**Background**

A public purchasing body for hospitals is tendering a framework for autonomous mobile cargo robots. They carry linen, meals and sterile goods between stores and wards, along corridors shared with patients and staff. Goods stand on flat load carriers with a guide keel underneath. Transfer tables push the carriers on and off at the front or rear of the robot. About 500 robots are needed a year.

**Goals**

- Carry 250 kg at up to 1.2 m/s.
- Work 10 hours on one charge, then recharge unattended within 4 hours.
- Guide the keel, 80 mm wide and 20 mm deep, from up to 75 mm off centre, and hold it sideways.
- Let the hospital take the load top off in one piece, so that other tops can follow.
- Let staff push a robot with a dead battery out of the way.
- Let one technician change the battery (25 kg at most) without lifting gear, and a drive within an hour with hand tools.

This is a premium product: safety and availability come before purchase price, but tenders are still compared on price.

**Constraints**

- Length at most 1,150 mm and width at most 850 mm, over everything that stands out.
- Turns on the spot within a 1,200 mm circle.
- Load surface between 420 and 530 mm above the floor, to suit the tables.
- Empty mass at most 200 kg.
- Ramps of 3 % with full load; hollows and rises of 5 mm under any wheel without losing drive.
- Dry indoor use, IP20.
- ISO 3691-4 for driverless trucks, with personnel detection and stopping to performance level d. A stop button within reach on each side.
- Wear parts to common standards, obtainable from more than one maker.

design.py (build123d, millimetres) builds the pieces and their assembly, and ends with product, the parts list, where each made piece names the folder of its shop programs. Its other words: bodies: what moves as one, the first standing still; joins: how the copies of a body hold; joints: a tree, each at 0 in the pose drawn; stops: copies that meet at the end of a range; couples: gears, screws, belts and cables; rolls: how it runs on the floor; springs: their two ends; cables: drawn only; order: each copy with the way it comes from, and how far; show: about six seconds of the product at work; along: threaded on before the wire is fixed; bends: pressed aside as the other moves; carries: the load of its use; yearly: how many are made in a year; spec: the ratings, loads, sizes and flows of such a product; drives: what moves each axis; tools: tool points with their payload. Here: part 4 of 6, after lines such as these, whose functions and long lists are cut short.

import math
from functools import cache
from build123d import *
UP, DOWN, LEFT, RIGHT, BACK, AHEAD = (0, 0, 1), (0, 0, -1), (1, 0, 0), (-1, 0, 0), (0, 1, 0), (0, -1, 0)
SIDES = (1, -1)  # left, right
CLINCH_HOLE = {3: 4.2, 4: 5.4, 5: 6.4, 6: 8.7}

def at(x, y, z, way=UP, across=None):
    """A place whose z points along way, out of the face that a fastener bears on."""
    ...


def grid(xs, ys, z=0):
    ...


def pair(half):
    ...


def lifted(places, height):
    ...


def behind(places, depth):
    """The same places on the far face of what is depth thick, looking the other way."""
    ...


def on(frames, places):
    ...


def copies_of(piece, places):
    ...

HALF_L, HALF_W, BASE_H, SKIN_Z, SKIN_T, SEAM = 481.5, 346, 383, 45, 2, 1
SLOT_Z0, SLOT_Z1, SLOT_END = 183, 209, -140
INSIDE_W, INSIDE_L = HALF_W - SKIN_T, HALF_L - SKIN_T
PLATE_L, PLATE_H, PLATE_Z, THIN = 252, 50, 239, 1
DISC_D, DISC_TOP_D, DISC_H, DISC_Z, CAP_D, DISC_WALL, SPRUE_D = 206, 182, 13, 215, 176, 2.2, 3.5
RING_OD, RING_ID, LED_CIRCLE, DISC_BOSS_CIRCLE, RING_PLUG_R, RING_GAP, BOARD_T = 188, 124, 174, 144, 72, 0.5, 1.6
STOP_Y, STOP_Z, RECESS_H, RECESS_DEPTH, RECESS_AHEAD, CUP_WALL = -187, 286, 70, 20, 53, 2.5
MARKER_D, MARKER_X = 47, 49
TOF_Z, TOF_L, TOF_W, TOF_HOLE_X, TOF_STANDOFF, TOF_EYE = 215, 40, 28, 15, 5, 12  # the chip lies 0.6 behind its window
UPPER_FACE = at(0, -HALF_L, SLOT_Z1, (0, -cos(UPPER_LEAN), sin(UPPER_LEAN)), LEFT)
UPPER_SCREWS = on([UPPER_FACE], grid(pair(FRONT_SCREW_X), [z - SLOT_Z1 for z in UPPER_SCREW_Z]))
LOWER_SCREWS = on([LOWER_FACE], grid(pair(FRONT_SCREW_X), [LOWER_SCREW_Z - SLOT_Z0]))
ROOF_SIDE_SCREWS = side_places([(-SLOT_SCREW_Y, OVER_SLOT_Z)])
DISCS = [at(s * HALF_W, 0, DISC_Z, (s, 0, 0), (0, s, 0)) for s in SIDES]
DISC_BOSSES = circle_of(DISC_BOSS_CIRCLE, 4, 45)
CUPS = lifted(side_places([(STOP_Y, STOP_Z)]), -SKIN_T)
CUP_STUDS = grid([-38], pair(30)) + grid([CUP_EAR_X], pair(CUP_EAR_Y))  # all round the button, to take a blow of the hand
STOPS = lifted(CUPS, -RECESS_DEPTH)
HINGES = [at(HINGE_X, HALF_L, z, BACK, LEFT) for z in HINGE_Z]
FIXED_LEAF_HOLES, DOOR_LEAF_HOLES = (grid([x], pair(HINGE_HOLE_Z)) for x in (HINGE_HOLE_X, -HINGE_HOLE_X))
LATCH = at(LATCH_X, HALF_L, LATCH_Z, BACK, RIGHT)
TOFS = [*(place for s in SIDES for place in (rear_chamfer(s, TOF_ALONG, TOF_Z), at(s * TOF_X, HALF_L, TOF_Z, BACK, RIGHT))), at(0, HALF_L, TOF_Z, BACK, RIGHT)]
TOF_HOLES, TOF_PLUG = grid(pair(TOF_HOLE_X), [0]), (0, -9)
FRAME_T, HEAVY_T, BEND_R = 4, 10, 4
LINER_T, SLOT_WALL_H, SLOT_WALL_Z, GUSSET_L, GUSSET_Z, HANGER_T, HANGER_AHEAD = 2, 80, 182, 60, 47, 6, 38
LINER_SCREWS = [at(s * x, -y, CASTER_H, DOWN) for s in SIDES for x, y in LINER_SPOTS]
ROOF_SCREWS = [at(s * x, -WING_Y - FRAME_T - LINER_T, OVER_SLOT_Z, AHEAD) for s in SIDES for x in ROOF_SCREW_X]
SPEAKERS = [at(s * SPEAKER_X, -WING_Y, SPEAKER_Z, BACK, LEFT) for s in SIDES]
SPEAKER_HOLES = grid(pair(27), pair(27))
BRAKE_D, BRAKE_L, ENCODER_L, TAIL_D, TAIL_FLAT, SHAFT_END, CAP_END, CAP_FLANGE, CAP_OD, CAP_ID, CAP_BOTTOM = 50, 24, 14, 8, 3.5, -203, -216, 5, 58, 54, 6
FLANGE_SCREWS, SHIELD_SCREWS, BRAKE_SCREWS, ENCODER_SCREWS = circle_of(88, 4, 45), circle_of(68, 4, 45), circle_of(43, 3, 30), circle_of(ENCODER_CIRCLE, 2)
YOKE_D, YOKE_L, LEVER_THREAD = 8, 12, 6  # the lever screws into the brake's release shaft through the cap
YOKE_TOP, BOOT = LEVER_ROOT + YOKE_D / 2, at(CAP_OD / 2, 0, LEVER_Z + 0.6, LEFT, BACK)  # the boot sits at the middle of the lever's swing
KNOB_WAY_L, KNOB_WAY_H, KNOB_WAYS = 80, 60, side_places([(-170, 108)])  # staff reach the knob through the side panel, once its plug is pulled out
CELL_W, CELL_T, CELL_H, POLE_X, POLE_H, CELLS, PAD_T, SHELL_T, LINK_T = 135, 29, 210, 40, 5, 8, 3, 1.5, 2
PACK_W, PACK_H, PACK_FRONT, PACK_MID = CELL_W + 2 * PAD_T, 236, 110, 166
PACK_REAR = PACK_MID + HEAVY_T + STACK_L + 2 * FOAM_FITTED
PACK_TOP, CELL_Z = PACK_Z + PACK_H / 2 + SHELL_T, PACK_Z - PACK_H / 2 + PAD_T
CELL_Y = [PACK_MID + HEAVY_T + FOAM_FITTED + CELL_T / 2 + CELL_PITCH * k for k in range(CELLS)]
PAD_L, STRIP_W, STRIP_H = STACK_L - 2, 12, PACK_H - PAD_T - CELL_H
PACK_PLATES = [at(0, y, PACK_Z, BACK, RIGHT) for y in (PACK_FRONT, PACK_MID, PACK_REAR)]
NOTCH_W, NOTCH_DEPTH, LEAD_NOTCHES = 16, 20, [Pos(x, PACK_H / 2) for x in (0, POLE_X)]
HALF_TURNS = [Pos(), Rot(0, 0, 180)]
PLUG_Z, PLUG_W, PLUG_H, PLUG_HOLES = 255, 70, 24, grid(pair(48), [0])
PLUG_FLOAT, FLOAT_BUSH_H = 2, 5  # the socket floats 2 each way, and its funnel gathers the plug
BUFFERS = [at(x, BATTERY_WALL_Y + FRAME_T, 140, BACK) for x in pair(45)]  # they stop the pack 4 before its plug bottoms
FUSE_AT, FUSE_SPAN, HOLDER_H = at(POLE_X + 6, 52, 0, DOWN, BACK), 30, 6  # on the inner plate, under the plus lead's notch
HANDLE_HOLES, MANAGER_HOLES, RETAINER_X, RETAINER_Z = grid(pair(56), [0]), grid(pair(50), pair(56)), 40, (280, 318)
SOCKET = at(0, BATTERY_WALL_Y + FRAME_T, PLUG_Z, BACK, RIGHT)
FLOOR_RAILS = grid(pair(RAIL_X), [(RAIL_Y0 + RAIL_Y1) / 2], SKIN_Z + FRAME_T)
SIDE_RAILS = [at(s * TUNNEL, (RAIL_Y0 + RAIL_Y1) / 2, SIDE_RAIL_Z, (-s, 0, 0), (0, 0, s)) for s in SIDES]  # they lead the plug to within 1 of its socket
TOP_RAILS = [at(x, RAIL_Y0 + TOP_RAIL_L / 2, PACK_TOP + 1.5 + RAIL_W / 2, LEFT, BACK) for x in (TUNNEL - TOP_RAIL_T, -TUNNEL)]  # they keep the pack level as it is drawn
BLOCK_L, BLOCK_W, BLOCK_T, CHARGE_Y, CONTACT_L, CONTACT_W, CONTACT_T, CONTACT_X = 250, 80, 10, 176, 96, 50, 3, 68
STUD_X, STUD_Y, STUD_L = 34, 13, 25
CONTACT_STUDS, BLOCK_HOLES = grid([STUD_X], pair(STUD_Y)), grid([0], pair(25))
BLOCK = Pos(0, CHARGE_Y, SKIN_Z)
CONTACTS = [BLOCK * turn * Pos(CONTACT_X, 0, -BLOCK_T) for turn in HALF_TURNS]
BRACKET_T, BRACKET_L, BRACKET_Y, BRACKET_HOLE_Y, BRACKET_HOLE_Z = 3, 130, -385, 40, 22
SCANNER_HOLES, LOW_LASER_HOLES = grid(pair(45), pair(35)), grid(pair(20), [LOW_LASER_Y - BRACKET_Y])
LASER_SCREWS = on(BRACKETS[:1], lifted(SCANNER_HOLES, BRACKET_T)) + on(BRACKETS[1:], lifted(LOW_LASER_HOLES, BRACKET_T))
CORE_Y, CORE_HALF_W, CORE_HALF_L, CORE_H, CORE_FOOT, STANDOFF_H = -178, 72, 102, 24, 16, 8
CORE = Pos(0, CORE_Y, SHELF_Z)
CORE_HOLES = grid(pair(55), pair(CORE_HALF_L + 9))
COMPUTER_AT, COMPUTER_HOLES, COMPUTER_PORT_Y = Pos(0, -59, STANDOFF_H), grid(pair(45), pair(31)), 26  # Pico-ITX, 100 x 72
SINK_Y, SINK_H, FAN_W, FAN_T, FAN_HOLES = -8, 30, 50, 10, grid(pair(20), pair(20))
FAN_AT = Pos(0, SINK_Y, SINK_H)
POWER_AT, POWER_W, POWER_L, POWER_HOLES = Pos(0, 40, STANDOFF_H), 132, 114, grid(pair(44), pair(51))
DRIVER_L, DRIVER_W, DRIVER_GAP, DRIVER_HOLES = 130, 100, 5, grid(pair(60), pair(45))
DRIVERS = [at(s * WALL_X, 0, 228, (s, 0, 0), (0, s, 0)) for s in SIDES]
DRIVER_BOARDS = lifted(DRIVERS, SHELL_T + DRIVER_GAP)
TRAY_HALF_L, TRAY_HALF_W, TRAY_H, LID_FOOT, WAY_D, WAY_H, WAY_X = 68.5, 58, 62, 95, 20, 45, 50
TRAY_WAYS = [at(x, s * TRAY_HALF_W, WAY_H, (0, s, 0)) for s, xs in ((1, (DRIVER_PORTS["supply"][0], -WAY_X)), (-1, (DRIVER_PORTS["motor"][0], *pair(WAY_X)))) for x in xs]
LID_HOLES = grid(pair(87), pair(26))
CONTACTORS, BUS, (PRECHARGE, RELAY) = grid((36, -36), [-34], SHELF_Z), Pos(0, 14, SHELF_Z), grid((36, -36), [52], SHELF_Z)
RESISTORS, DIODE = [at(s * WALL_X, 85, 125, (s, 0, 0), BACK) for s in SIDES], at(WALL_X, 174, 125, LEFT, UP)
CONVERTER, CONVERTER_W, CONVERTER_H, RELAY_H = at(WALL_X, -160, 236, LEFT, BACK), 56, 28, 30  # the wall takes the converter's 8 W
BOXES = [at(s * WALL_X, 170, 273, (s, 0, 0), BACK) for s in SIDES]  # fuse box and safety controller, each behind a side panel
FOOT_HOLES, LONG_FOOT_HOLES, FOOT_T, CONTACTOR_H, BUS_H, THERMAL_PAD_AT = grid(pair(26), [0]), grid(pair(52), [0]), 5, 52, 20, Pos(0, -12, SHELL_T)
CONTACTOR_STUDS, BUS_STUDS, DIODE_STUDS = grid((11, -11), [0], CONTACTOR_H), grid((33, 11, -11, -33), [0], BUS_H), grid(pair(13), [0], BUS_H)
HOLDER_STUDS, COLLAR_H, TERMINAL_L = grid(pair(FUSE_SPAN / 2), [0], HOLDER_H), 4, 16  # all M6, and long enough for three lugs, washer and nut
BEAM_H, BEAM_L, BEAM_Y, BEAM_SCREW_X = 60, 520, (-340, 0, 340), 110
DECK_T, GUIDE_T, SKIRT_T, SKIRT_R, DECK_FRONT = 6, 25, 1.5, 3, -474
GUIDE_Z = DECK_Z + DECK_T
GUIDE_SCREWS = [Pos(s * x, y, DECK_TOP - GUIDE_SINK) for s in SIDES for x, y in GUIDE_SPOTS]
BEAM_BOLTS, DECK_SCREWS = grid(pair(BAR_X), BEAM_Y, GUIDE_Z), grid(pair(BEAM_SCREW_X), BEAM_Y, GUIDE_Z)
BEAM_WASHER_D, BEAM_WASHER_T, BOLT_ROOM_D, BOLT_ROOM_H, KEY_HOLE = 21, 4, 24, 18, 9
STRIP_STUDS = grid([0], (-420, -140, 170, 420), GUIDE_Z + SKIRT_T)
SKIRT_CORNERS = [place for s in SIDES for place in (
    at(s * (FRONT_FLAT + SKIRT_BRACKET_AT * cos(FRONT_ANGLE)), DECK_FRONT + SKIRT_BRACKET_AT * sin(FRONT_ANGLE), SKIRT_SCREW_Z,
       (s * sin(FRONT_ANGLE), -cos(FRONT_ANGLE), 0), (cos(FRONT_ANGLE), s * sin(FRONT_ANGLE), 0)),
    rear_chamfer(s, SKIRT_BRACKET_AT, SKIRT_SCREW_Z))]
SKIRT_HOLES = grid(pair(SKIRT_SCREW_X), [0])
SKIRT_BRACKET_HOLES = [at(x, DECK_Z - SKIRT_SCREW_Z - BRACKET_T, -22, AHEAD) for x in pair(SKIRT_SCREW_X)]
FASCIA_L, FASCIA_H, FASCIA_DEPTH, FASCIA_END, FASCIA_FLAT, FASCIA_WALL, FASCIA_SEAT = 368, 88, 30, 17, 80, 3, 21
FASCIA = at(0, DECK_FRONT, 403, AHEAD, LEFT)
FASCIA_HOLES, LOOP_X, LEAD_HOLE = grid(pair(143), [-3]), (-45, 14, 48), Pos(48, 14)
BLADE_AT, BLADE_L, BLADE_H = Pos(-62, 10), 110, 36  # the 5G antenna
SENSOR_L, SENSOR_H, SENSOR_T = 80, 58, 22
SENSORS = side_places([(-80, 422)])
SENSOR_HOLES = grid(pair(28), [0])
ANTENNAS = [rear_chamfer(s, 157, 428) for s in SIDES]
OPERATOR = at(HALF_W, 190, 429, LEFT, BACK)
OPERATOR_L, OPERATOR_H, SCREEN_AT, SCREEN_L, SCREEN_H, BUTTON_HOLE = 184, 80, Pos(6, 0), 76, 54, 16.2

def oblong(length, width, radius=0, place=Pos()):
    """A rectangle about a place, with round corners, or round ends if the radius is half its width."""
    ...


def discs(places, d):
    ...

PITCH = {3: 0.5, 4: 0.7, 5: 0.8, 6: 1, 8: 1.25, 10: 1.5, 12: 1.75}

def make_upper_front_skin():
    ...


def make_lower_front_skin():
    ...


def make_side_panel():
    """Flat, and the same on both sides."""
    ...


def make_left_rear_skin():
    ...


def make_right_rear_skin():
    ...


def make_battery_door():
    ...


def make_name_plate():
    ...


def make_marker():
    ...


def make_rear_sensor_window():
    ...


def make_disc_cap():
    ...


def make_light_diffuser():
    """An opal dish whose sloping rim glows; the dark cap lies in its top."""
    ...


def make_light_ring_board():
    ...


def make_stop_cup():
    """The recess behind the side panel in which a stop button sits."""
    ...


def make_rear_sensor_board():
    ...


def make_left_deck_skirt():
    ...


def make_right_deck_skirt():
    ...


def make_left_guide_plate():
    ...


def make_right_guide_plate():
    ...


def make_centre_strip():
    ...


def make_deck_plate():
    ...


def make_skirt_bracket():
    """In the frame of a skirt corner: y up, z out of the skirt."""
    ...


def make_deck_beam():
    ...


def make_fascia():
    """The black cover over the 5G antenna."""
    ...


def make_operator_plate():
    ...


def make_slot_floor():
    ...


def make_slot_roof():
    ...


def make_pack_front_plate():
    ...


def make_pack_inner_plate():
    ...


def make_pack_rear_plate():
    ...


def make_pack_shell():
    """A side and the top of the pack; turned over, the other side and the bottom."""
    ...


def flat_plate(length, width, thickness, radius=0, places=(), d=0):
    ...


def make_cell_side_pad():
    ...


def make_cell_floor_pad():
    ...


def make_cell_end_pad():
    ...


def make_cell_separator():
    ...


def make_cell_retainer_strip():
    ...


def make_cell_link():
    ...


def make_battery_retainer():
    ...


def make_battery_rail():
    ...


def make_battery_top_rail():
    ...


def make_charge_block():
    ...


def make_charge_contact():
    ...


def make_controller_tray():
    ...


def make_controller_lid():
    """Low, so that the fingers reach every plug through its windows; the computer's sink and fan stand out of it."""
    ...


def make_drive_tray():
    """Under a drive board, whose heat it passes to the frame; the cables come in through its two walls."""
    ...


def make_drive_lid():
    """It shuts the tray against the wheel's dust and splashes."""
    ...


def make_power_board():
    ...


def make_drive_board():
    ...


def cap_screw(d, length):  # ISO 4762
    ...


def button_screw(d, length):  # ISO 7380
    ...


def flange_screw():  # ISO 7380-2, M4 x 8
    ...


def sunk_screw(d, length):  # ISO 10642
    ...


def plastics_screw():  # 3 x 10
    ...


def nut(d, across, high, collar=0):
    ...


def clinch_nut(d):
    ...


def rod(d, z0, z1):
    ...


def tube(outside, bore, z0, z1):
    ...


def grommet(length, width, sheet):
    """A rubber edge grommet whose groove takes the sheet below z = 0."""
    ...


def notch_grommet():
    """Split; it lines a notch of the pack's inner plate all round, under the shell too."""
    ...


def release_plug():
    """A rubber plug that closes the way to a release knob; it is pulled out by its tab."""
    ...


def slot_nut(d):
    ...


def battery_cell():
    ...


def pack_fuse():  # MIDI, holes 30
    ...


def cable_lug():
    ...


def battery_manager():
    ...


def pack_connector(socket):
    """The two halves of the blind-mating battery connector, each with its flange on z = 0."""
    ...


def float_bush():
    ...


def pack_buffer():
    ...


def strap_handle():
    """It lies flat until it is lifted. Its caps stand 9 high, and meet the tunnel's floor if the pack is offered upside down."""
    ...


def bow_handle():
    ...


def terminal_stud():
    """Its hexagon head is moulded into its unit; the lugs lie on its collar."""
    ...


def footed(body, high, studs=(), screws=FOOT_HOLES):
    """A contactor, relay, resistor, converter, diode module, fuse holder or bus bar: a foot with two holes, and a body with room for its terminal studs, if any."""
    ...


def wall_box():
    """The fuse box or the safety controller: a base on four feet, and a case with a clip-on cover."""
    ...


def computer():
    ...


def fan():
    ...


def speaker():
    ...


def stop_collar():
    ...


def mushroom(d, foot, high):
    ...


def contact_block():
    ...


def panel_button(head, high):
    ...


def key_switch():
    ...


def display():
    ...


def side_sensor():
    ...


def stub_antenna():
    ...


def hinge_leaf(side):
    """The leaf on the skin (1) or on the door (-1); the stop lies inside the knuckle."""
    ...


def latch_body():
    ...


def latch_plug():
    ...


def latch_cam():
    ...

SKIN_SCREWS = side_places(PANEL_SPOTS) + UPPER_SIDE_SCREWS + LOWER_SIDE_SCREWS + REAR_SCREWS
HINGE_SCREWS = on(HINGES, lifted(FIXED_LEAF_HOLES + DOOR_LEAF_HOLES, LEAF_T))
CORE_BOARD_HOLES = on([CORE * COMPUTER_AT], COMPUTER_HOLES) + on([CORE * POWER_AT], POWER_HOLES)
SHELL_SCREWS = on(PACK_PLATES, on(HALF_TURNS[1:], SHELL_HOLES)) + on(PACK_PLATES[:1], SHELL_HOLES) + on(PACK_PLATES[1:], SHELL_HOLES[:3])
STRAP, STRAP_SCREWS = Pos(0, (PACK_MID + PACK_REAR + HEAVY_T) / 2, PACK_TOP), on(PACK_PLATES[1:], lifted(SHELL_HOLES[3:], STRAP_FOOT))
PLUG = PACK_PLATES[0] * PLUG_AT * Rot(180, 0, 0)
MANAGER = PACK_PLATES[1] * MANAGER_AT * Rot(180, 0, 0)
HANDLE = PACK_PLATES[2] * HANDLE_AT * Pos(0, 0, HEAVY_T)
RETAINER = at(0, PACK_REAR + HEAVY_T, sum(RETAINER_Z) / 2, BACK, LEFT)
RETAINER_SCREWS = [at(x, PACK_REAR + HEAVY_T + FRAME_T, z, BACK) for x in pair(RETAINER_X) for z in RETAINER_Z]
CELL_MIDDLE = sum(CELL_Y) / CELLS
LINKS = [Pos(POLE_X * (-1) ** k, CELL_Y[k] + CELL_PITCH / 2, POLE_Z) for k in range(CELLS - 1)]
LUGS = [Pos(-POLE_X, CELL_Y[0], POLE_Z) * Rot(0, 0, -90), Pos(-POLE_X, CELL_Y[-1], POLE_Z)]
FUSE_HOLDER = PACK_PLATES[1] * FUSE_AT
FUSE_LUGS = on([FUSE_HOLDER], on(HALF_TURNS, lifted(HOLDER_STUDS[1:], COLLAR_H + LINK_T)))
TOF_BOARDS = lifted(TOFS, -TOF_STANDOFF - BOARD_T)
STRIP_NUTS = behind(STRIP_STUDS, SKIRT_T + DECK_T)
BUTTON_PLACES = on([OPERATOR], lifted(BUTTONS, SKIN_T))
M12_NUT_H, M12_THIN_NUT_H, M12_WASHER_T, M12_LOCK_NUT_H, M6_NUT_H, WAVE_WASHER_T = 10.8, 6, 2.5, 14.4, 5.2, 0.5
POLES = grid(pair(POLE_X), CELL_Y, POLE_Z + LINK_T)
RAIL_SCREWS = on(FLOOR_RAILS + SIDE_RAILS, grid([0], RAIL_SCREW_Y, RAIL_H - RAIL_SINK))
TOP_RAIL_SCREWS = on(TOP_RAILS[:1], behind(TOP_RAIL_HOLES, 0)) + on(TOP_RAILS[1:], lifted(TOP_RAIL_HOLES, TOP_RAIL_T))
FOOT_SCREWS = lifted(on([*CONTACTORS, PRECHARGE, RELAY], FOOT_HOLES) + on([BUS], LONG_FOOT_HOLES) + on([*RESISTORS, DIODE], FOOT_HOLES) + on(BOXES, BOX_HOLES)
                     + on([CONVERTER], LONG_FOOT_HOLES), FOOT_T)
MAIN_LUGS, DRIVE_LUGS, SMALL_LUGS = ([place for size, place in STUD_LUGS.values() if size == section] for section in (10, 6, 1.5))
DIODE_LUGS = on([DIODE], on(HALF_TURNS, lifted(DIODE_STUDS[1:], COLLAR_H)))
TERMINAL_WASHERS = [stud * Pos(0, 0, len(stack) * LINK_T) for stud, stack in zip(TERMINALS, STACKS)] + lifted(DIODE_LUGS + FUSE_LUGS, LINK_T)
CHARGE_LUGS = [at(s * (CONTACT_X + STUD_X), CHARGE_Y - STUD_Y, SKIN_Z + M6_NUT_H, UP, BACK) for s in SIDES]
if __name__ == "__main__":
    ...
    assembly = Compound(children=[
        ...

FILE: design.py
        *copies_of(button_screw(5, 10), LASER_SCREWS),  # Laser screw
        make_slot_floor(),  # Slot floor-1
        make_slot_roof(),  # Slot roof-1
        *copies_of(clinch_nut(6), behind(LOWER_SCREWS + UPPER_SCREWS, SKIN_T + LINER_T)),  # Front skin nut
        *copies_of(clinch_nut(5), behind(LINER_SCREWS, HEAVY_T + LINER_T)),  # Slot floor nut
        *copies_of(clinch_nut(4), behind(ROOF_SIDE_SCREWS, SKIN_T + LINER_T)),  # Slot roof nut
        *copies_of(cap_screw(5, 16), LINER_SCREWS),  # Slot floor screw
        *copies_of(flange_screw(), ROOF_SCREWS),  # Slot roof screw

        CORE * make_controller_tray(),  # Controller tray-1
        CORE * make_controller_lid(),  # Controller lid-1
        *copies_of(tube(CLINCH_HOLE[3], 3, 0, STANDOFF_H), lifted(CORE_BOARD_HOLES, -STANDOFF_H)),  # Controller standoff
        CORE * COMPUTER_AT * computer(),  # Navigation computer-1
        CORE * COMPUTER_AT * FAN_AT * fan(),  # Computer fan-1
        *copies_of(cap_screw(3, 16), on([CORE * COMPUTER_AT * FAN_AT], lifted(FAN_HOLES, FAN_T))),  # Fan screw
        CORE * POWER_AT * make_power_board(),  # Power board-1
        *copies_of(cap_screw(3, 6), lifted(CORE_BOARD_HOLES, BOARD_T)),  # Controller board screw
        *copies_of(flange_screw(), on([CORE], lifted(CORE_HOLES, 2 * SHELL_T))),  # Controller screw
        *copies_of(make_drive_tray(), DRIVERS),  # Drive tray
        *copies_of(grommet(WAY_D, WAY_D, SHELL_T), on(DRIVERS, TRAY_WAYS)),  # Tray grommet
        *copies_of(make_drive_board(), DRIVER_BOARDS),  # Drive board
        *copies_of(tube(6, 3.2, 0, DRIVER_GAP), on(DRIVERS, lifted(DRIVER_HOLES, SHELL_T))),  # Drive board spacer
        *copies_of(flat_plate(90, 30, DRIVER_GAP), on(DRIVERS, [THERMAL_PAD_AT])),  # Thermal pad
        *copies_of(cap_screw(3, 12), on(DRIVER_BOARDS, lifted(DRIVER_HOLES, BOARD_T))),  # Drive board screw
        *copies_of(make_drive_lid(), DRIVERS),  # Drive lid
        *copies_of(flange_screw(), on(DRIVERS, lifted(LID_HOLES, SHELL_T))),  # Drive lid screw
        *copies_of(footed(discs([Pos()], 40), CONTACTOR_H, CONTACTOR_STUDS), CONTACTORS),  # Drive contactor
        *copies_of(terminal_stud(), on(CONTACTORS, CONTACTOR_STUDS)),  # Contactor stud
        PRECHARGE * footed(oblong(40, 24, 3), BUS_H),  # Precharge resistor-1
        RELAY * footed(oblong(40, 24, 1), RELAY_H),  # Precharge relay-1
        BUS * footed(oblong(90, 24, 3), BUS_H, BUS_STUDS, LONG_FOOT_HOLES),  # Minus bus bar-1
        *copies_of(terminal_stud(), on([BUS], BUS_STUDS)),  # Bus bar stud
        *copies_of(footed(oblong(40, 24, 3), BUS_H), RESISTORS),  # Braking resistor
        DIODE * footed(oblong(40, 24, 3), BUS_H, DIODE_STUDS),  # Charge diode-1
        *copies_of(terminal_stud(), on([DIODE], DIODE_STUDS)),  # Diode stud
        CONVERTER * footed(oblong(90, CONVERTER_W, 3), CONVERTER_H, screws=LONG_FOOT_HOLES),  # Control converter-1
        *copies_of(cable_lug(), MAIN_LUGS),  # Main lug
        *copies_of(cable_lug(), DRIVE_LUGS),  # Drive lug
        *copies_of(cable_lug(), SMALL_LUGS),  # Small lug
        *copies_of(cable_lug(), DIODE_LUGS),  # Diode lug
        *copies_of(tube(12, 6.4, 0, WAVE_WASHER_T), TERMINAL_WASHERS),  # Terminal spring washer
        *copies_of(nut(6, 10, M6_NUT_H), lifted(TERMINAL_WASHERS, WAVE_WASHER_T)),  # Terminal nut
        BOXES[0] * wall_box(),  # Fuse box-1
        BOXES[1] * wall_box(),  # Safety controller-1
        *copies_of(button_screw(4, 10), FOOT_SCREWS),  # Power part screw
        *copies_of(speaker(), SPEAKERS),  # Speaker
        *copies_of(button_screw(4, 8), on(SPEAKERS, lifted(SPEAKER_HOLES, 2))),  # Speaker screw

        PACK_PLATES[0] * make_pack_front_plate(),  # Pack front plate-1
        PACK_PLATES[1] * make_pack_inner_plate(),  # Pack inner plate-1
        PACK_PLATES[2] * make_pack_rear_plate(),  # Pack rear plate-1
        *copies_of(make_pack_shell(), on(PACK_PLATES[:1], HALF_TURNS[::-1])),  # Pack shell
        *copies_of(button_screw(4, 10), SHELL_SCREWS),  # Pack screw
        *copies_of(battery_cell(), grid([0], CELL_Y, CELL_Z)),  # Battery cell
        at(0, CELL_MIDDLE, CELL_Z - PAD_T, UP, BACK) * make_cell_floor_pad(),  # Cell floor pad-1
        *copies_of(make_cell_side_pad(), [at(s * CELL_W / 2, CELL_MIDDLE, CELL_Z + CELL_H / 2, (s, 0, 0), BACK) for s in SIDES]),  # Cell side pad
        *copies_of(make_cell_end_pad(), [at(0, y, CELL_Z + CELL_H / 2, way, UP) for y, way in ((PACK_MID + HEAVY_T, BACK), (PACK_REAR, AHEAD))]),  # Cell end pad
        *copies_of(make_cell_retainer_strip(), [at(x, CELL_MIDDLE - PAD_L / 2, CELL_Z + CELL_H + STRIP_H / 2, BACK, RIGHT) for x in pair((CELL_W - STRIP_W) / 2)]),  # Cell retainer strip
        *copies_of(make_cell_separator(), [at(0, y + CELL_T / 2, CELL_Z + CELL_H / 2, BACK, UP) for y in CELL_Y[:-1]]),  # Cell separator
        *copies_of(make_cell_link(), LINKS),  # Cell link
        FUSE_HOLDER * footed(oblong(42, 24, 3), HOLDER_H, HOLDER_STUDS),  # Fuse holder-1
        *copies_of(terminal_stud(), on([FUSE_HOLDER], HOLDER_STUDS)),  # Fuse holder stud
        *copies_of(button_screw(4, 12), on([FUSE_HOLDER], lifted(FOOT_HOLES, FOOT_T))),  # Fuse holder screw
        FUSE_HOLDER * Pos(0, 0, HOLDER_H + COLLAR_H) * pack_fuse(),  # Pack fuse-1
        *copies_of(notch_grommet(), on(PACK_PLATES[1:2], LEAD_NOTCHES)),  # Pack grommet
        *copies_of(cable_lug(), LUGS + FUSE_LUGS),  # Cell lug
        *copies_of(tube(12, 6.4, 0, WAVE_WASHER_T), POLES),  # Cell spring washer
        *copies_of(button_screw(6, 10), lifted(POLES, WAVE_WASHER_T)),  # Cell screw
        MANAGER * battery_manager(),  # Battery manager-1
        *copies_of(button_screw(4, 10), on([MANAGER], lifted(MANAGER_HOLES, 3))),  # Manager screw
        PLUG * pack_connector(False),  # Battery plug-1
        SOCKET * pack_connector(True),  # Battery socket-1
        *copies_of(float_bush(), on([SOCKET], PLUG_HOLES)),  # Socket bush
        *copies_of(button_screw(4, 10), on([PLUG], lifted(PLUG_HOLES, 3)) + on([SOCKET], lifted(PLUG_HOLES, FLOAT_BUSH_H))),  # Connector screw
        *copies_of(pack_buffer(), BUFFERS),  # Battery buffer
        STRAP * strap_handle(),  # Battery strap-1
        *copies_of(button_screw(4, 12), STRAP_SCREWS),  # Strap screw
        HANDLE * bow_handle(),  # Battery handle-1
        *copies_of(button_screw(6, 12), on([HANDLE], lifted(HANDLE_HOLES, 5))),  # Handle screw
        RETAINER * make_battery_retainer(),  # Battery retainer-1
        *copies_of(button_screw(6, 12), RETAINER_SCREWS),  # Retainer screw
        *copies_of(make_battery_rail(), FLOOR_RAILS + SIDE_RAILS),  # Battery rail
        *copies_of(sunk_screw(4, 10), RAIL_SCREWS),  # Rail screw
        *copies_of(make_battery_top_rail(), TOP_RAILS),  # Battery top rail
        *copies_of(button_screw(4, 20), TOP_RAIL_SCREWS),  # Top rail screw
        BLOCK * make_charge_block(),  # Charge block-1
        *copies_of(make_charge_contact(), CONTACTS),  # Charge contact
        *copies_of(rod(6, 0, STUD_L), on(CONTACTS, CONTACT_STUDS)),  # Contact stud
        *copies_of(nut(6, 10, M6_NUT_H), on(CONTACTS, lifted(CONTACT_STUDS, BLOCK_T)) + lifted(CHARGE_LUGS, LINK_T)),  # Contact nut
        *copies_of(cable_lug(), CHARGE_LUGS),  # Charge lug
        *copies_of(button_screw(4, 10), on([BLOCK], behind(BLOCK_HOLES, BLOCK_T - 4))),  # Charge block screw

        make_upper_front_skin(),  # Upper front skin-1
        make_lower_front_skin(),  # Lower front skin-1
        *copies_of(make_side_panel(), grid((INSIDE_W, -HALF_W), [0])),  # Side panel
        *copies_of(release_plug(), KNOB_WAYS),  # Release plug
        make_left_rear_skin(),  # Left rear skin-1
        make_right_rear_skin(),  # Right rear skin-1
        *copies_of(button_screw(6, 10), LOWER_SCREWS + UPPER_SCREWS),  # Front skin screw
        *copies_of(flange_screw(), SKIN_SCREWS),  # Skin screw
        UPPER_FACE * Pos(0, PLATE_Z - SLOT_Z1) * make_name_plate(),  # Name plate-1
        *copies_of(make_light_diffuser(), DISCS),  # Light diffuser
        *copies_of(make_disc_cap(), lifted(DISCS, DISC_H - SKIN_T)),  # Disc cap
        *copies_of(make_light_ring_board(), lifted(DISCS, RING_GAP)),  # Light ring board
        *copies_of(tube(7, 3.2, 0, RING_GAP), on(DISCS, DISC_BOSSES)),  # Ring board washer
        *copies_of(plastics_screw(), on(DISCS, behind(DISC_BOSSES, SKIN_T))),  # Diffuser screw
        *copies_of(make_marker(), lifted(DISCS, DISC_H) + on([FASCIA], grid(pair(MARKER_X), [-3], FASCIA_DEPTH))),  # Marker
        *copies_of(make_stop_cup(), CUPS),  # Stop cup
        *copies_of(rod(4, 0, 10), on(CUPS, behind(CUP_STUDS, -SKIN_T))),  # Cup stud
        *copies_of(nut(4, 7, 3.2, 1.8), on(CUPS, behind(CUP_STUDS, CUP_WALL))),  # Cup nut
        *copies_of(stop_collar(), STOPS),  # Stop button collar
        *copies_of(mushroom(40, 12, 33), STOPS),  # Stop button
        *copies_of(contact_block(), lifted(STOPS, -CUP_WALL)),  # Stop button contacts
        *copies_of(make_rear_sensor_board(), TOF_BOARDS),  # Rear sensor board
        *copies_of(tube(CLINCH_HOLE[3], 3, 0, TOF_STANDOFF), on(TOFS, behind(TOF_HOLES, 0))),  # Rear sensor standoff
        *copies_of(cap_screw(3, 6), on(TOF_BOARDS, behind(TOF_HOLES, 0))),  # Rear sensor screw
        *copies_of(make_rear_sensor_window(), behind(TOFS, SKIN_T)),  # Rear sensor window
        make_battery_door(),  # Battery door-1
        *copies_of(hinge_leaf(1), HINGES),  # Hinge skin leaf
        *copies_of(hinge_leaf(-1), HINGES),  # Hinge door leaf
        *copies_of(clinch_nut(4), on(HINGES, behind(DOOR_LEAF_HOLES, SKIN_T))),  # Door nut
        *copies_of(button_screw(4, 8), HINGE_SCREWS),  # Hinge screw
        LATCH * latch_body(),  # Latch body-1
        LATCH * Pos(0, 0, -SKIN_T - 3) * nut(19, 22, 3),  # Latch nut-1
        LATCH * latch_plug(),  # Latch plug-1
        LATCH * latch_cam(),  # Latch cam-1

        *copies_of(make_deck_beam(), [at(0, y, BASE_H + BEAM_H / 2, LEFT, BACK) for y in BEAM_Y]),  # Deck beam
        *copies_of(tube(BEAM_WASHER_D, 8.4, 0, BEAM_WASHER_T), BEAM_BOLTS),  # Beam washer
        *copies_of(button_screw(8, 80), lifted(BEAM_BOLTS, BEAM_WASHER_T)),  # Beam bolt, thread lock
        *copies_of(slot_nut(6), lifted(DECK_SCREWS, -DECK_T)),  # Beam slot nut
        make_deck_plate(),  # Deck plate-1
        *copies_of(sunk_screw(6, 16), DECK_SCREWS),  # Deck screw, thread lock
        Pos(0, 0, GUIDE_Z) * make_centre_strip(),  # Centre strip-1
        *copies_of(rod(4, 0, 15), behind(STRIP_STUDS, 0)),  # Strip stud
        *copies_of(nut(4, 7, 3.2, 1.8), STRIP_NUTS),  # Strip nut
        Pos(0, 0, GUIDE_Z) * make_left_guide_plate(),  # Left guide plate-1
        Pos(0, 0, GUIDE_Z) * make_right_guide_plate(),  # Right guide plate-1
        *copies_of(button_screw(5, 25), GUIDE_SCREWS),  # Guide plate screw

        *copies_of(make_skirt_bracket(), SKIRT_CORNERS),  # Skirt bracket
        *copies_of(clinch_nut(4), on(SKIRT_CORNERS, behind(SKIRT_HOLES, SKIRT_T + BRACKET_T)) + on([FASCIA], behind(FASCIA_HOLES, SKIRT_T))),  # Skirt nut
        *copies_of(button_screw(5, 8), on(SKIRT_CORNERS, SKIRT_BRACKET_HOLES)),  # Skirt bracket screw
        make_left_deck_skirt(),  # Left deck skirt-1
        make_right_deck_skirt(),  # Right deck skirt-1
        *copies_of(button_screw(4, 8), on(SKIRT_CORNERS, SKIRT_HOLES)),  # Skirt screw
        FASCIA * make_fascia(),  # Fascia-1
        *copies_of(button_screw(4, 25), on([FASCIA], lifted(FASCIA_HOLES, FASCIA_SEAT))),  # Fascia screw
        FASCIA * BLADE_AT * flat_plate(BLADE_L, BLADE_H, 16, 4),  # Mobile antenna-1
        FASCIA * LEAD_HOLE * grommet(20, 20, SKIRT_T),  # Skirt grommet-1
        *copies_of(side_sensor(), SENSORS),  # Side sensor
        *copies_of(flat_plate(35.6, 37.6, 2, 3.8), lifted(SENSORS, SENSOR_T - 2)),  # Side sensor window
        *copies_of(button_screw(4, 8), on(SENSORS, behind(SENSOR_HOLES, SKIRT_T))),  # Side sensor screw
        *copies_of(stub_antenna(), ANTENNAS),  # Radio antenna
        *copies_of(nut(12, 18, 6), behind(ANTENNAS, SKIRT_T)),  # Antenna nut
        OPERATOR * make_operator_plate(),  # Operator plate-1
        OPERATOR * SCREEN_AT * Pos(0, 0, SKIN_T) * display(),  # Display-1
        BUTTON_PLACES[0] * panel_button(24, 5),  # Panel stop collar-1
        BUTTON_PLACES[0] * mushroom(30, 5, 24),  # Panel stop button-1
        BUTTON_PLACES[1] * panel_button(22, 6),  # Brake button-1
        BUTTON_PLACES[2] * panel_button(19, 5),  # On button-1
        BUTTON_PLACES[3] * panel_button(19, 5),  # Off button-1
        BUTTON_PLACES[4] * key_switch(),  # Key switch-1
        *copies_of(nut(16, 19, 3), behind(BUTTON_PLACES, SKIN_T + SKIRT_T)),  # Button nut
    ])


# ---- The product: its pieces, what moves, and how it goes together
def names(piece, *numbers):
    """Copies by number; a single number n stands for 1 to n."""
    return [f"{piece}-{k}" for k in (range(1, numbers[0] + 1) if len(numbers) == 1 else range(numbers[0], numbers[1] + 1))]


def share(piece, k, count=1):
    """The k-th lot of count copies, from 0."""
    return names(piece, k * count + 1, (k + 1) * count)


def way_of(place):
    return [round(v, 4) + 0 for v in Plane(place).z_dir]


def put(copies, way=None, travel=40, **more):
    step = {"put": [copies] if isinstance(copies, str) else copies, **more}
    return {**step, "from": list(way), "travel": travel} if way else step


def driven(piece, places, travel=25, first=1):
    """Fasteners, each from the side that its place looks to."""
    ways = {}
    for k, place in enumerate(places, first):
        ways.setdefault(tuple(way_of(place)), []).append(f"{piece}-{k}")
    return [put(copies, way, travel) for way, copies in ways.items()]


def group(name, *steps):
    return {"group": name, "steps": [step for item in steps for step in (item if isinstance(item, list) else [item])]}


def opposite(way):
    return [-v + 0 for v in way]


def thread(male, d, places, z0, z1, pitch=None):
    return [{"male": male, "d": d, "pitch": pitch or PITCH[d], "from": list((place * Pos(0, 0, z0)).position), "to": list((place * Pos(0, 0, z1)).position)} for place in places]


def made(material, finish, *pieces, **more):
    return {piece: {"folder": piece.lower().replace(" ", "_"), "material": material, "finish": finish, **more} for piece in pieces}


def bought(name, *pieces, **more):
    return {piece: {"bought": name, **more} for piece in pieces}


def bearing(name, piece):
    return bought(f"BEARING {name}", f"{piece} inner ring", f"{piece} outer ring")


STEEL, SHEET, ALLOY, GEAR_STEEL = "mild steel S235", "aluminium 5052-H32", "aluminium 6061-T6", "case-hardening steel 16MnCr5"
GREY, DARK, BLACK, WHITE, RED, YELLOW = "#868c94 paint", "#33383d paint", "#151617 paint", "#f1eeec plastic", "#c62a22 plastic", "#efc410 plastic"
CASTER_UNIT = "swivel caster 127 x 32, polyurethane tread, ball race and two wheel ball bearings, 200 kg"
MOTOR_KIT = "frameless brushless servo motor kit 60 x 40, 24 V 400 W, 3000 rpm, 1.27 N m rated, ten poles"
BRAKE_UNIT, ENCODER_UNIT = "spring-applied brake 24 V 7 W, 1.3 N m, with hand release yoke, centring diameters 50 and 20", "incremental encoder kit 1024 lines with three commutation tracks for ten poles, pilot 20, 5 V"
RELEASE_UNIT = "pull knob M12 x 1.5 with rest position and wire, stroke 5"
SCANNER_UNIT = "safety laser scanner 240 degrees, 24 V 5 W, PL d, two safety outputs, four field sets to 3 m"
STOP_UNIT, PANEL_STOP_UNIT = "emergency stop button 22 mm, 2 NC contacts, 24 V 2 A", "emergency stop button 16 mm, 2 NC contacts, 24 V 2 A"
SENSOR_UNIT, CONNECTOR_UNIT = "optical docking sensor 24 V 2 W", "blind-mating battery connector 80 A with signal contacts, floating and gathering 2 mm each way"
HINGE_UNIT, LATCH_UNIT = "flat steel hinge 60 x 44 x 2 with a stop at 120 degrees", "quarter-turn cam latch 19 mm with wing knob, detent and stops"
BUTTON_THREAD = thread(True, 16, [Pos()], 0, -14, 1)
CONTACTOR_UNIT, DIODE_UNIT = "DC contactor 100 A with mirror contact, coil 24 V 3 W with suppressor", "ideal diode module 60 V 50 A, potted"
BUS_UNIT, HOLDER_UNIT = "bus bar 100 A, four M6 studs", "MIDI fuse holder, two M6 studs"
STUD = {"finish": "tin", "material": "brass", "threads": thread(True, 6, [Pos(0, 0, COLLAR_H)], TERMINAL_L, 0)}

PIECES = {
    **made(STEEL, BLACK, "Frame wall", "Frame wing", "Skin post", "Caster shelf", "Door post", "Pivot lug", "Spring hanger", "Top plate", "Tunnel floor", "Battery wall",
           "Controller shelf", "Retainer bar", "Slot end wall", "Lug gusset"),
    **made(STEEL, "zinc steel", "Swing arm", "Pivot tube", "Spring seat", "Battery retainer"),
    **made("steel DC01", BLACK, "Slot floor", "Slot roof"),
    **made(SHEET, GREY, "Upper front skin", "Lower front skin", "Left rear skin", "Right rear skin", "Battery door"),
    **made(SHEET, DARK, "Side panel", "Disc cap", "Operator plate", "Top cover", "Pack shell"),
    **made(SHEET, "aluminium", "Laser bracket", "Skirt bracket", "Controller tray", "Controller lid", "Drive tray", "Drive lid"),
    **made(ALLOY, "aluminium", "Gear housing", "Gear cover", "End shield", "Spring guide", "Deck plate", "Pack front plate", "Pack inner plate", "Pack rear plate"),
    **made(ALLOY, "black anodised aluminium", "Motor housing", "Encoder cap", "Wheel hub"),
    **made("aluminium 6063-T6", "aluminium", "Load bar", "Deck beam"),
    **made(GEAR_STEEL, "steel", "Final gear", "First gear", "Countershaft", "Rotor shaft", "Pivot pin", "Seal sleeve"),
    **made("alloy steel 42CrMo4", "steel", "Axle"),
    **made("free-cutting steel 11SMnPb30", "zinc steel", "Wheel end cap"),
    **made("spring steel", "blackened steel", "Suspension spring"),
    **made("rubber", "#c62a22 rubber", "Wheel tread"),  # cast polyurethane
    **made("rubber NR", "black rubber", "Travel buffer"),
    **made("rubber EPDM", "black rubber", "Cell floor pad", "Cell side pad", "Cell retainer strip"),
    **made("foam", "black rubber", "Cell end pad"),
    **made("PC V0", "black plastic", "Cell separator"),
    **made("copper", "copper", "Cell link"),
    **made("brass C260", "nickel", "Charge contact"),
    **made("acetal (POM)", "black plastic", "Battery rail", "Battery top rail", "Charge block"),
    **made("stainless steel 304", "chrome", "Left deck skirt", "Right deck skirt"),
    **made("stainless steel 304", "stainless steel", "Centre strip"),
    **made("HDPE", WHITE, "Left guide plate", "Right guide plate"),
    **made("acrylic", WHITE, "Name plate", "Marker"),
    **made("acrylic", "#1b1216 plastic", "Rear sensor window"),
    **made("PC", "#3cf2a2 plastic", "Light diffuser"),
    **made("ABS", "#101012 plastic", "Fascia", "Stop cup"),
    **made("FR4", "green", "Power board", "Drive board", "Light ring board", "Rear sensor board"),

    **bought(CASTER_UNIT, "Caster mount", finish="zinc steel", material="steel", grams=750),
    **bought(CASTER_UNIT, "Caster fork", finish="zinc steel", material="steel", grams=950),
    **bought(CASTER_UNIT, "Caster wheel", finish="#b8342b rubber", material="polyurethane", grams=650),
    **bought(MOTOR_KIT, "Motor stator", finish="copper", material="steel", grams=620),
    **bought(MOTOR_KIT, "Motor rotor", finish="steel", material="steel", grams=250),
    **bought(BRAKE_UNIT, "Brake body", finish="blackened steel", material="steel", grams=270, threads=thread(False, 3, ENCODER_SCREWS, -BRAKE_L, 7 - BRAKE_L)),
    **bought(BRAKE_UNIT, "Brake disc", finish="brass", material="steel", grams=25),
    **bought(BRAKE_UNIT, "Brake yoke", finish="zinc steel", material="steel", threads=thread(False, 4, [Pos()], YOKE_TOP, YOKE_TOP - YOKE_D)),
    **bought("screw-in hand release lever M4 for the brake", "Brake lever", finish="zinc steel", material="steel", threads=thread(True, 4, [Pos()], YOKE_TOP, YOKE_TOP - LEVER_THREAD)),
    **bought("rubber boot 10 x 5", "Lever boot", finish="black rubber", material="rubber NBR"),
    **bought(RELEASE_UNIT, "Release body", finish="blackened steel", material="steel", threads=thread(True, 12, [Pos()], 0, -HEAVY_T, 1.5)),
    **bought(RELEASE_UNIT, "Release knob", finish=RED, material="PA6", grams=14),
    **bought(ENCODER_UNIT, "Encoder body", finish="black plastic", material="PBT", grams=14),
    **bought(ENCODER_UNIT, "Encoder disc", finish="aluminium", material="aluminium", grams=4),
    **bought("gear tooth speed sensor, two channels, for module 1.25, 24 V 0.5 W, flanged, with O-ring for a 10 bore", "Speed sensor", finish="black plastic", material="PBT", grams=20),
    **bearing("6205", "Wheel bearing"), **bearing("6004", "Axle bearing"), **bearing("6002", "Countershaft bearing"),
    **bearing("6201", "Front motor bearing"), **bearing("6000", "Rear motor bearing"),  # all sealed, 2RS, clearance C3; drawn as two plain rings
    **bought("nested wave spring washer for a 26 bearing, three turns of 2.8 x 0.3, free height 2.8, 105 N/mm", "Bearing wave washer", finish="steel", material="spring steel", grams=1, flexible=True),
    **bought("radial shaft seal DIN 3760 A 32 x 47 x 7 NBR", "Shaft seal", finish="black rubber", material="rubber NBR", grams=11),
    **bought("flanged sintered bronze bush ISO 2795 16 x 22 x 25", "Pivot bush", finish="bronze", material="sintered bronze", grams=36),
    **bought("parallel key DIN 6885 A 8 x 7 x 22", "Wheel key", finish="steel", material="steel C45"),
    **bought("parallel key DIN 6885 A 8 x 7 x 14", "Final gear key", finish="steel", material="steel C45"),
    **bought("parallel key DIN 6885 A 5 x 5 x 10", "First gear key", finish="steel", material="steel C45"),
    **bought(SCANNER_UNIT, "Safety scanner", finish="#efc410 paint", material="aluminium", grams=1100, threads=thread(False, 5, SCANNER_HOLES, 0, -9)),
    **bought(SCANNER_UNIT, "Scanner window", finish="#17121a plastic", material="PC", grams=200),
    **bought("low obstacle laser 24 V 3 W", "Low laser", finish="black plastic", material="PC", grams=250, threads=thread(False, 5, LOW_LASER_HOLES, 0, -9)),
    **bought("Pico-ITX computer 12 V 15 W with heat sink, fan header, gyroscope, Wi-Fi and 5G modem", "Navigation computer", finish="aluminium", material="aluminium", grams=260,
             threads=thread(False, 3, on([FAN_AT], FAN_HOLES), 0, -9)),
    **bought("fan 50 x 50 x 10, 12 V 1 W, 20 m3/h, ball bearings, with speed signal", "Computer fan", finish="black plastic", material="PBT", grams=20),
    **bought("DC/DC converter for chassis mounting, 18 to 36 V in, regulated 24 V 100 W out, common minus", "Control converter", finish="aluminium", material="aluminium", grams=260),
    **bought(CONTACTOR_UNIT, "Drive contactor", finish="black plastic", material="PA6", grams=200), **bought(CONTACTOR_UNIT, "Contactor stud", **STUD),
    **bought("relay with force-guided contacts, 1 NO and 1 NC, 30 V 6 A, coil 24 V 0.5 W with suppressor, on its socket", "Precharge relay", finish="black plastic", material="PA6", grams=50),
    **bought("fuse box 32 V with clip-on cover, four ways: 50 A, 30 A, 10 A and 5 A", "Fuse box", finish="black plastic", material="PA6", grams=300),
    **bought("MIDI fuse 70 A 58 V, M6", "Pack fuse", finish="tin", material="copper", grams=6),
    **bought(HOLDER_UNIT, "Fuse holder", finish="black plastic", material="PA6-GF30", grams=12), **bought(HOLDER_UNIT, "Fuse holder stud", **STUD),
    **bought("safety controller 24 V 4 W, PL d, with test pulses, contactor feedback, speed monitor for two axes of two sensors each, and two-pole brake output", "Safety controller",
             finish=YELLOW, material="PC", grams=380),
    **bought("power resistor 22 ohm 50 W in an aluminium housing, with insulated leads", "Precharge resistor", finish="aluminium", material="aluminium", grams=60),
    **bought("braking resistor 3.3 ohm 50 W in an aluminium housing, with insulated leads", "Braking resistor", finish="aluminium", material="aluminium", grams=60),
    **bought(DIODE_UNIT, "Charge diode", finish="black plastic", material="PA6", grams=50), **bought(DIODE_UNIT, "Diode stud", **STUD),
    **bought("latching hybrid connector, 32 contacts 24 V 2 A and 4 coaxial", "Deck socket", "Deck plug", finish="grey plastic", material="PA6", grams=70),
    **bought("M12 power socket 24 V 12 A, M16 x 1 mount, with dust cap", "User power socket", finish="nickel", material="brass", grams=22, threads=BUTTON_THREAD),
    **bought("M12 socket, 8 poles, M16 x 1 mount, with bridging plug", "User signal socket", finish="nickel", material="brass", grams=22, threads=BUTTON_THREAD),
    **bought("M12 socket, 8 poles, M16 x 1 mount, with dust cap", "Pendant socket", finish="nickel", material="brass", grams=22, threads=BUTTON_THREAD),
    **bought("M12 Ethernet socket, M16 x 1 mount, with dust cap", "Ethernet socket", finish="nickel", material="brass", grams=22, threads=BUTTON_THREAD),
    **bought(BUS_UNIT, "Minus bus bar", finish="black plastic", material="PA6", grams=100), **bought(BUS_UNIT, "Bus bar stud", **STUD),
    **bought("speaker 66 mm, 8 ohm 3 W", "Speaker", finish="black plastic", material="steel", grams=110),
    **bought("thermal gap pad 90 x 30 x 6, silicone", "Thermal pad", finish="#8fb4d8 rubber", material="silicone", grams=40),
    **bought("spacer 3.2 x 6 x 5, aluminium", "Drive board spacer", finish="aluminium", material="aluminium"),
    **bought("prismatic LiFePO4 cell 3.2 V 72 Ah, 135 x 29 x 215", "Battery cell", finish="#2f6fc0 plastic", material="aluminium", grams=1800,
             threads=thread(False, 6, grid(pair(POLE_X), [0], CELL_H + POLE_H), 0, -10)),
    **bought("battery management unit for 25.6 V 72 Ah, 100 A, with protection, shunt, charge and discharge switches, wake input and thermistors", "Battery manager", finish="aluminium", material="aluminium", grams=380),
    **bought("cable lug 10 mm2 M6", "Cell lug", finish="tin", material="copper"), **bought("cable lug 6 mm2 M6", "Diode lug", finish="tin", material="copper"),
    **bought("angled cable lug 10 mm2 M6", "Main lug", finish="tin", material="copper"), **bought("angled cable lug 6 mm2 M6", "Drive lug", "Charge lug", finish="tin", material="copper"),
    **bought("angled cable lug 1.5 mm2 M6", "Small lug", finish="tin", material="copper"),
    **bought(CONNECTOR_UNIT, "Battery plug", "Battery socket", finish="grey plastic", material="PA6", grams=110),
    **bought(CONNECTOR_UNIT, "Socket bush", finish="nickel", material="brass"),
    **bought("rubber buffer 30 x 30 with stud M8 x 20", "Battery buffer", finish="black rubber", material="rubber NR", grams=45, threads=thread(True, 8, [Pos()], 0, -20)),
    **bought("flat strap handle with steel core and end caps, holes 256 x 50, 500 N", "Battery strap", finish="black plastic", material="steel", grams=130),
    **bought("split grommet 16 x 20 for 10 mm plate", "Pack grommet", finish="black rubber", material="rubber EPDM"),
    **bought("oblong blanking plug 80 x 60 for 2 mm sheet, with pull tab", "Release plug", finish="#c62a22 rubber", material="rubber EPDM"),
    **bought("bow handle, holes 112", "Battery handle", finish="black plastic", material="PA6-GF30", grams=45),
    **bought(STOP_UNIT, "Stop button collar", finish=YELLOW, material="PA6", grams=22, threads=thread(True, 22, [Pos()], 0, -14, 1.5)),
    **bought(STOP_UNIT, "Stop button", finish=RED, material="PA6", grams=15),
    **bought(STOP_UNIT, "Stop button contacts", finish="black plastic", material="PA6", grams=40, threads=thread(False, 22, [Pos()], 0, -12, 1.5)),
    **bought(PANEL_STOP_UNIT, "Panel stop collar", finish=YELLOW, material="PA6", grams=15, threads=BUTTON_THREAD),
    **bought(PANEL_STOP_UNIT, "Panel stop button", finish=RED, material="PA6", grams=8),
    **bought("push button 16 mm, brake release, 24 V", "Brake button", finish="#d9622b plastic", material="PA6", grams=12, threads=BUTTON_THREAD),
    **bought("push button 16 mm, on, 3 NO contacts, 24 V", "On button", finish="#2c7a45 plastic", material="PA6", grams=12, threads=BUTTON_THREAD),
    **bought("push button 16 mm, off, 24 V", "Off button", finish="#8f2420 plastic", material="PA6", grams=12, threads=BUTTON_THREAD),
    **bought("key switch 16 mm, 24 V", "Key switch", finish="chrome", material="zinc", grams=25, threads=BUTTON_THREAD),
    **bought("panel nut M16 x 1", "Button nut", "Socket nut", finish="nickel", material="brass", threads=thread(False, 16, [Pos()], 0, 3, 1)),
    **bought("colour display 3.5 inch, 5 V 1 W, with adhesive bezel", "Display", finish="#c5cdea plastic", material="PC", grams=90),
    **bought(SENSOR_UNIT, "Side sensor", finish="#b9bbb8 plastic", material="PC", grams=110, threads=thread(False, 4, SENSOR_HOLES, 0, 9)),
    **bought(SENSOR_UNIT, "Side sensor window", finish="#17121a plastic", material="PC", grams=3),
    **bought("stub antenna 2.4 and 5 GHz, M12 x 1 mount", "Radio antenna", finish="black plastic", material="ABS", grams=20, threads=thread(True, 12, [Pos()], 0, -12, 1)),
    **bought("adhesive 5G antenna for metal faces, two leads", "Mobile antenna", finish="black plastic", material="ABS", grams=60),
    **bought(HINGE_UNIT, "Hinge skin leaf", "Hinge door leaf", finish=BLACK, material="steel"),
    **bought(LATCH_UNIT, "Latch body", finish="chrome", material="zinc", threads=thread(True, 19, [Pos()], 0, -9, 1)),
    **bought(LATCH_UNIT, "Latch nut", finish="zinc steel", material="steel", threads=thread(False, 19, [Pos()], 0, 3, 1)),
    **bought(LATCH_UNIT, "Latch plug", "Latch cam", finish="zinc steel", material="steel"),
    **bought("oblong edge grommet 120 x 30 for 4 mm sheet", "Wall grommet", finish="black rubber", material="rubber EPDM"),
    **bought("grommet 56 x 52 for 4 mm sheet", "Wing grommet", finish="black rubber", material="rubber EPDM"),
    **bought("clip-on edge trim with a steel core, for 4 mm sheet, cut to length", "Edge trim", finish="black rubber", material="rubber EPDM"),
    **bought("adhesive cable saddle 12, 20 high", "Cable saddle", finish="black plastic", material="PA6"),
    **bought("adhesive cable clip 5", "Cable clip", finish="black plastic", material="PA6"),
    **bought("cushioned P-clip 4, for M4", "Ring lead clip", finish="zinc steel", material="steel"), **bought("cushioned P-clip 14, for M4", "Loom clip", finish="zinc steel", material="steel"),
    **bought("heavy washer DIN 7349 8.4 x 21 x 4", "Beam washer", finish="zinc steel", material="steel"),
    **bought("grommet 20 x 16 for 1.5 mm sheet", "Skirt grommet", finish="black rubber", material="rubber EPDM"),
    **bought("membrane grommet 20 x 16 for 1.5 mm sheet", "Tray grommet", finish="black rubber", material="rubber EPDM"),
    **bought("slot nut with spring ball, slot 8, M8", "Bar slot nut", finish="zinc steel", material="steel", threads=thread(False, 8, [Pos()], -1.5, -11)),
    **bought("slot nut, slot 8, M6", "Beam slot nut", finish="zinc steel", material="steel", threads=thread(False, 6, [Pos()], -1.5, -11)),
    **bought("flanged button screw ISO 7380-2 M4 x 8 with locking patch", "Skin screw", "Top cover screw", "Slot roof screw", "Controller screw", "Drive lid screw", "Clip screw",
             finish="blackened steel", material="steel", threads=thread(True, 4, [Pos()], 0, -8)),
    **bought("thread-forming screw for plastics 3 x 10", "Diffuser screw", finish="zinc steel", material="steel", threads=thread(True, 3, [Pos()], 0, -10, -1.3)),
    # Screws in metal that aren't set with thread lock or a spring washer come with a locking patch
    **bought("GLAND M16", "Motor gland"), **bought("GLAND M12", "Encoder gland"),
    **bought("ROD M12x280", "Spring rod"), **bought("ISO4035 M12", "Rod nut"), **bought("ISO7040 M12", "Droop nut"), **bought("ISO7089 M12", "Droop washer"),
    **bought("DIN6799 12", "Pivot clip"), **bought("ISO2338 5x20", "Gear cover dowel"),
    **bought("ISO4762 M8x25", "Arm bolt, thread lock"), **bought("ISO4762 M8x16", "Caster bolt, thread lock"),
    **bought("ISO4762 M5x20", "Gear cover screw, thread lock"), **bought("ISO4762 M5x16", "Motor screw, thread lock", "Slot floor screw"), **bought("ISO4762 M4x25", "End shield screw, thread lock"),
    **bought("ISO4762 M3x25", "Brake screw, thread lock"), **bought("ISO4762 M3x16", "Fan screw"), **bought("ISO4762 M3x12", "Drive board screw"),
    **bought("ISO4762 M3x6", "Encoder screw", "Controller board screw", "Rear sensor screw"),
    **bought("ISO7380 M8x80", "Beam bolt, thread lock"), **bought("ISO7380 M8x20", "Wheel bolt, thread lock"), **bought("ISO7380 M8x16", "Bar screw, thread lock"),
    **bought("ISO7380 M6x12", "Handle screw", "Retainer screw"), **bought("ISO7380 M6x10", "Cell screw"),
    **bought("ISO7380 M6x10", "Front skin screw", finish="blackened steel"), **bought("DIN137 M6", "Cell spring washer", "Terminal spring washer"),
    **bought("ISO7380 M5x25", "Guide plate screw", finish="stainless steel"), **bought("ISO7380 M5x12", "Laser bracket screw"), **bought("ISO7380 M5x8", "Skirt bracket screw"),
    **bought("ISO7380 M5x10", "Laser screw"),
    **bought("ISO7380 M4x25", "Fascia screw", finish="stainless steel"), **bought("ISO7380 M4x8", "Skirt screw", finish="stainless steel"),
    **bought("ISO7380 M4x10", "Pack screw", "Manager screw", "Connector screw", "Power part screw", "Charge block screw", "Speed sensor screw, thread lock"),
    **bought("ISO7380 M4x20", "Top rail screw"), **bought("ISO7380 M4x12", "Strap screw", "Fuse holder screw"),
    **bought("ISO7380 M4x8", "Speaker screw", "Deck socket screw", "Side sensor screw", "Hinge screw"),
    **bought("ISO10642 M6x16", "Deck screw, thread lock"), **bought("ISO10642 M4x10", "Rail screw"), **bought("NYLON M3", "Ring board washer"),
    **bought("CLINCH M6", "Front skin nut"), **bought("CLINCH M5", "Laser bracket nut", "Slot floor nut"), **bought("CLINCH M4", "Slot roof nut", "Door nut"),
    **bought("CLINCH M4", "Skirt nut"), **bought("STUD M4x15", "Strip stud"),  # of the hardened stainless kind, for stainless sheet
    **bought("STANDOFF M3x8", "Controller standoff"), **bought("STANDOFF M3x5", "Rear sensor standoff"),
    **bought("STUD M6x25", "Contact stud"), **bought("STUD M4x10", "Cup stud"),
    **bought("ISO4032 M6", "Contact nut", "Terminal nut"), **bought("ISO10511 M4", "Cup nut", "Strip nut"), **bought("ISO4035 M12x1", "Antenna nut"),
}

HANDS = ("left", "right")
CORNERS = ("front left", "front right", "rear left", "rear right")
BODIES, JOINTS, COUPLES, DRIVES, STOP_LIST, SPRINGS, JOINS, UNIT_GROUPS = {"frame": []}, [], [], [], [], [], [], []


def join(how, one, *others):
    JOINS.extend([copy, one, how] for item in others for copy in ([item] if isinstance(item, str) else item))


def hinge(name, parent, place, axis, **more):
    JOINTS.append({"name": name, "type": "hinge", "on": parent, "moves": name, "at": list(place.position), "axis": list(axis), **more})
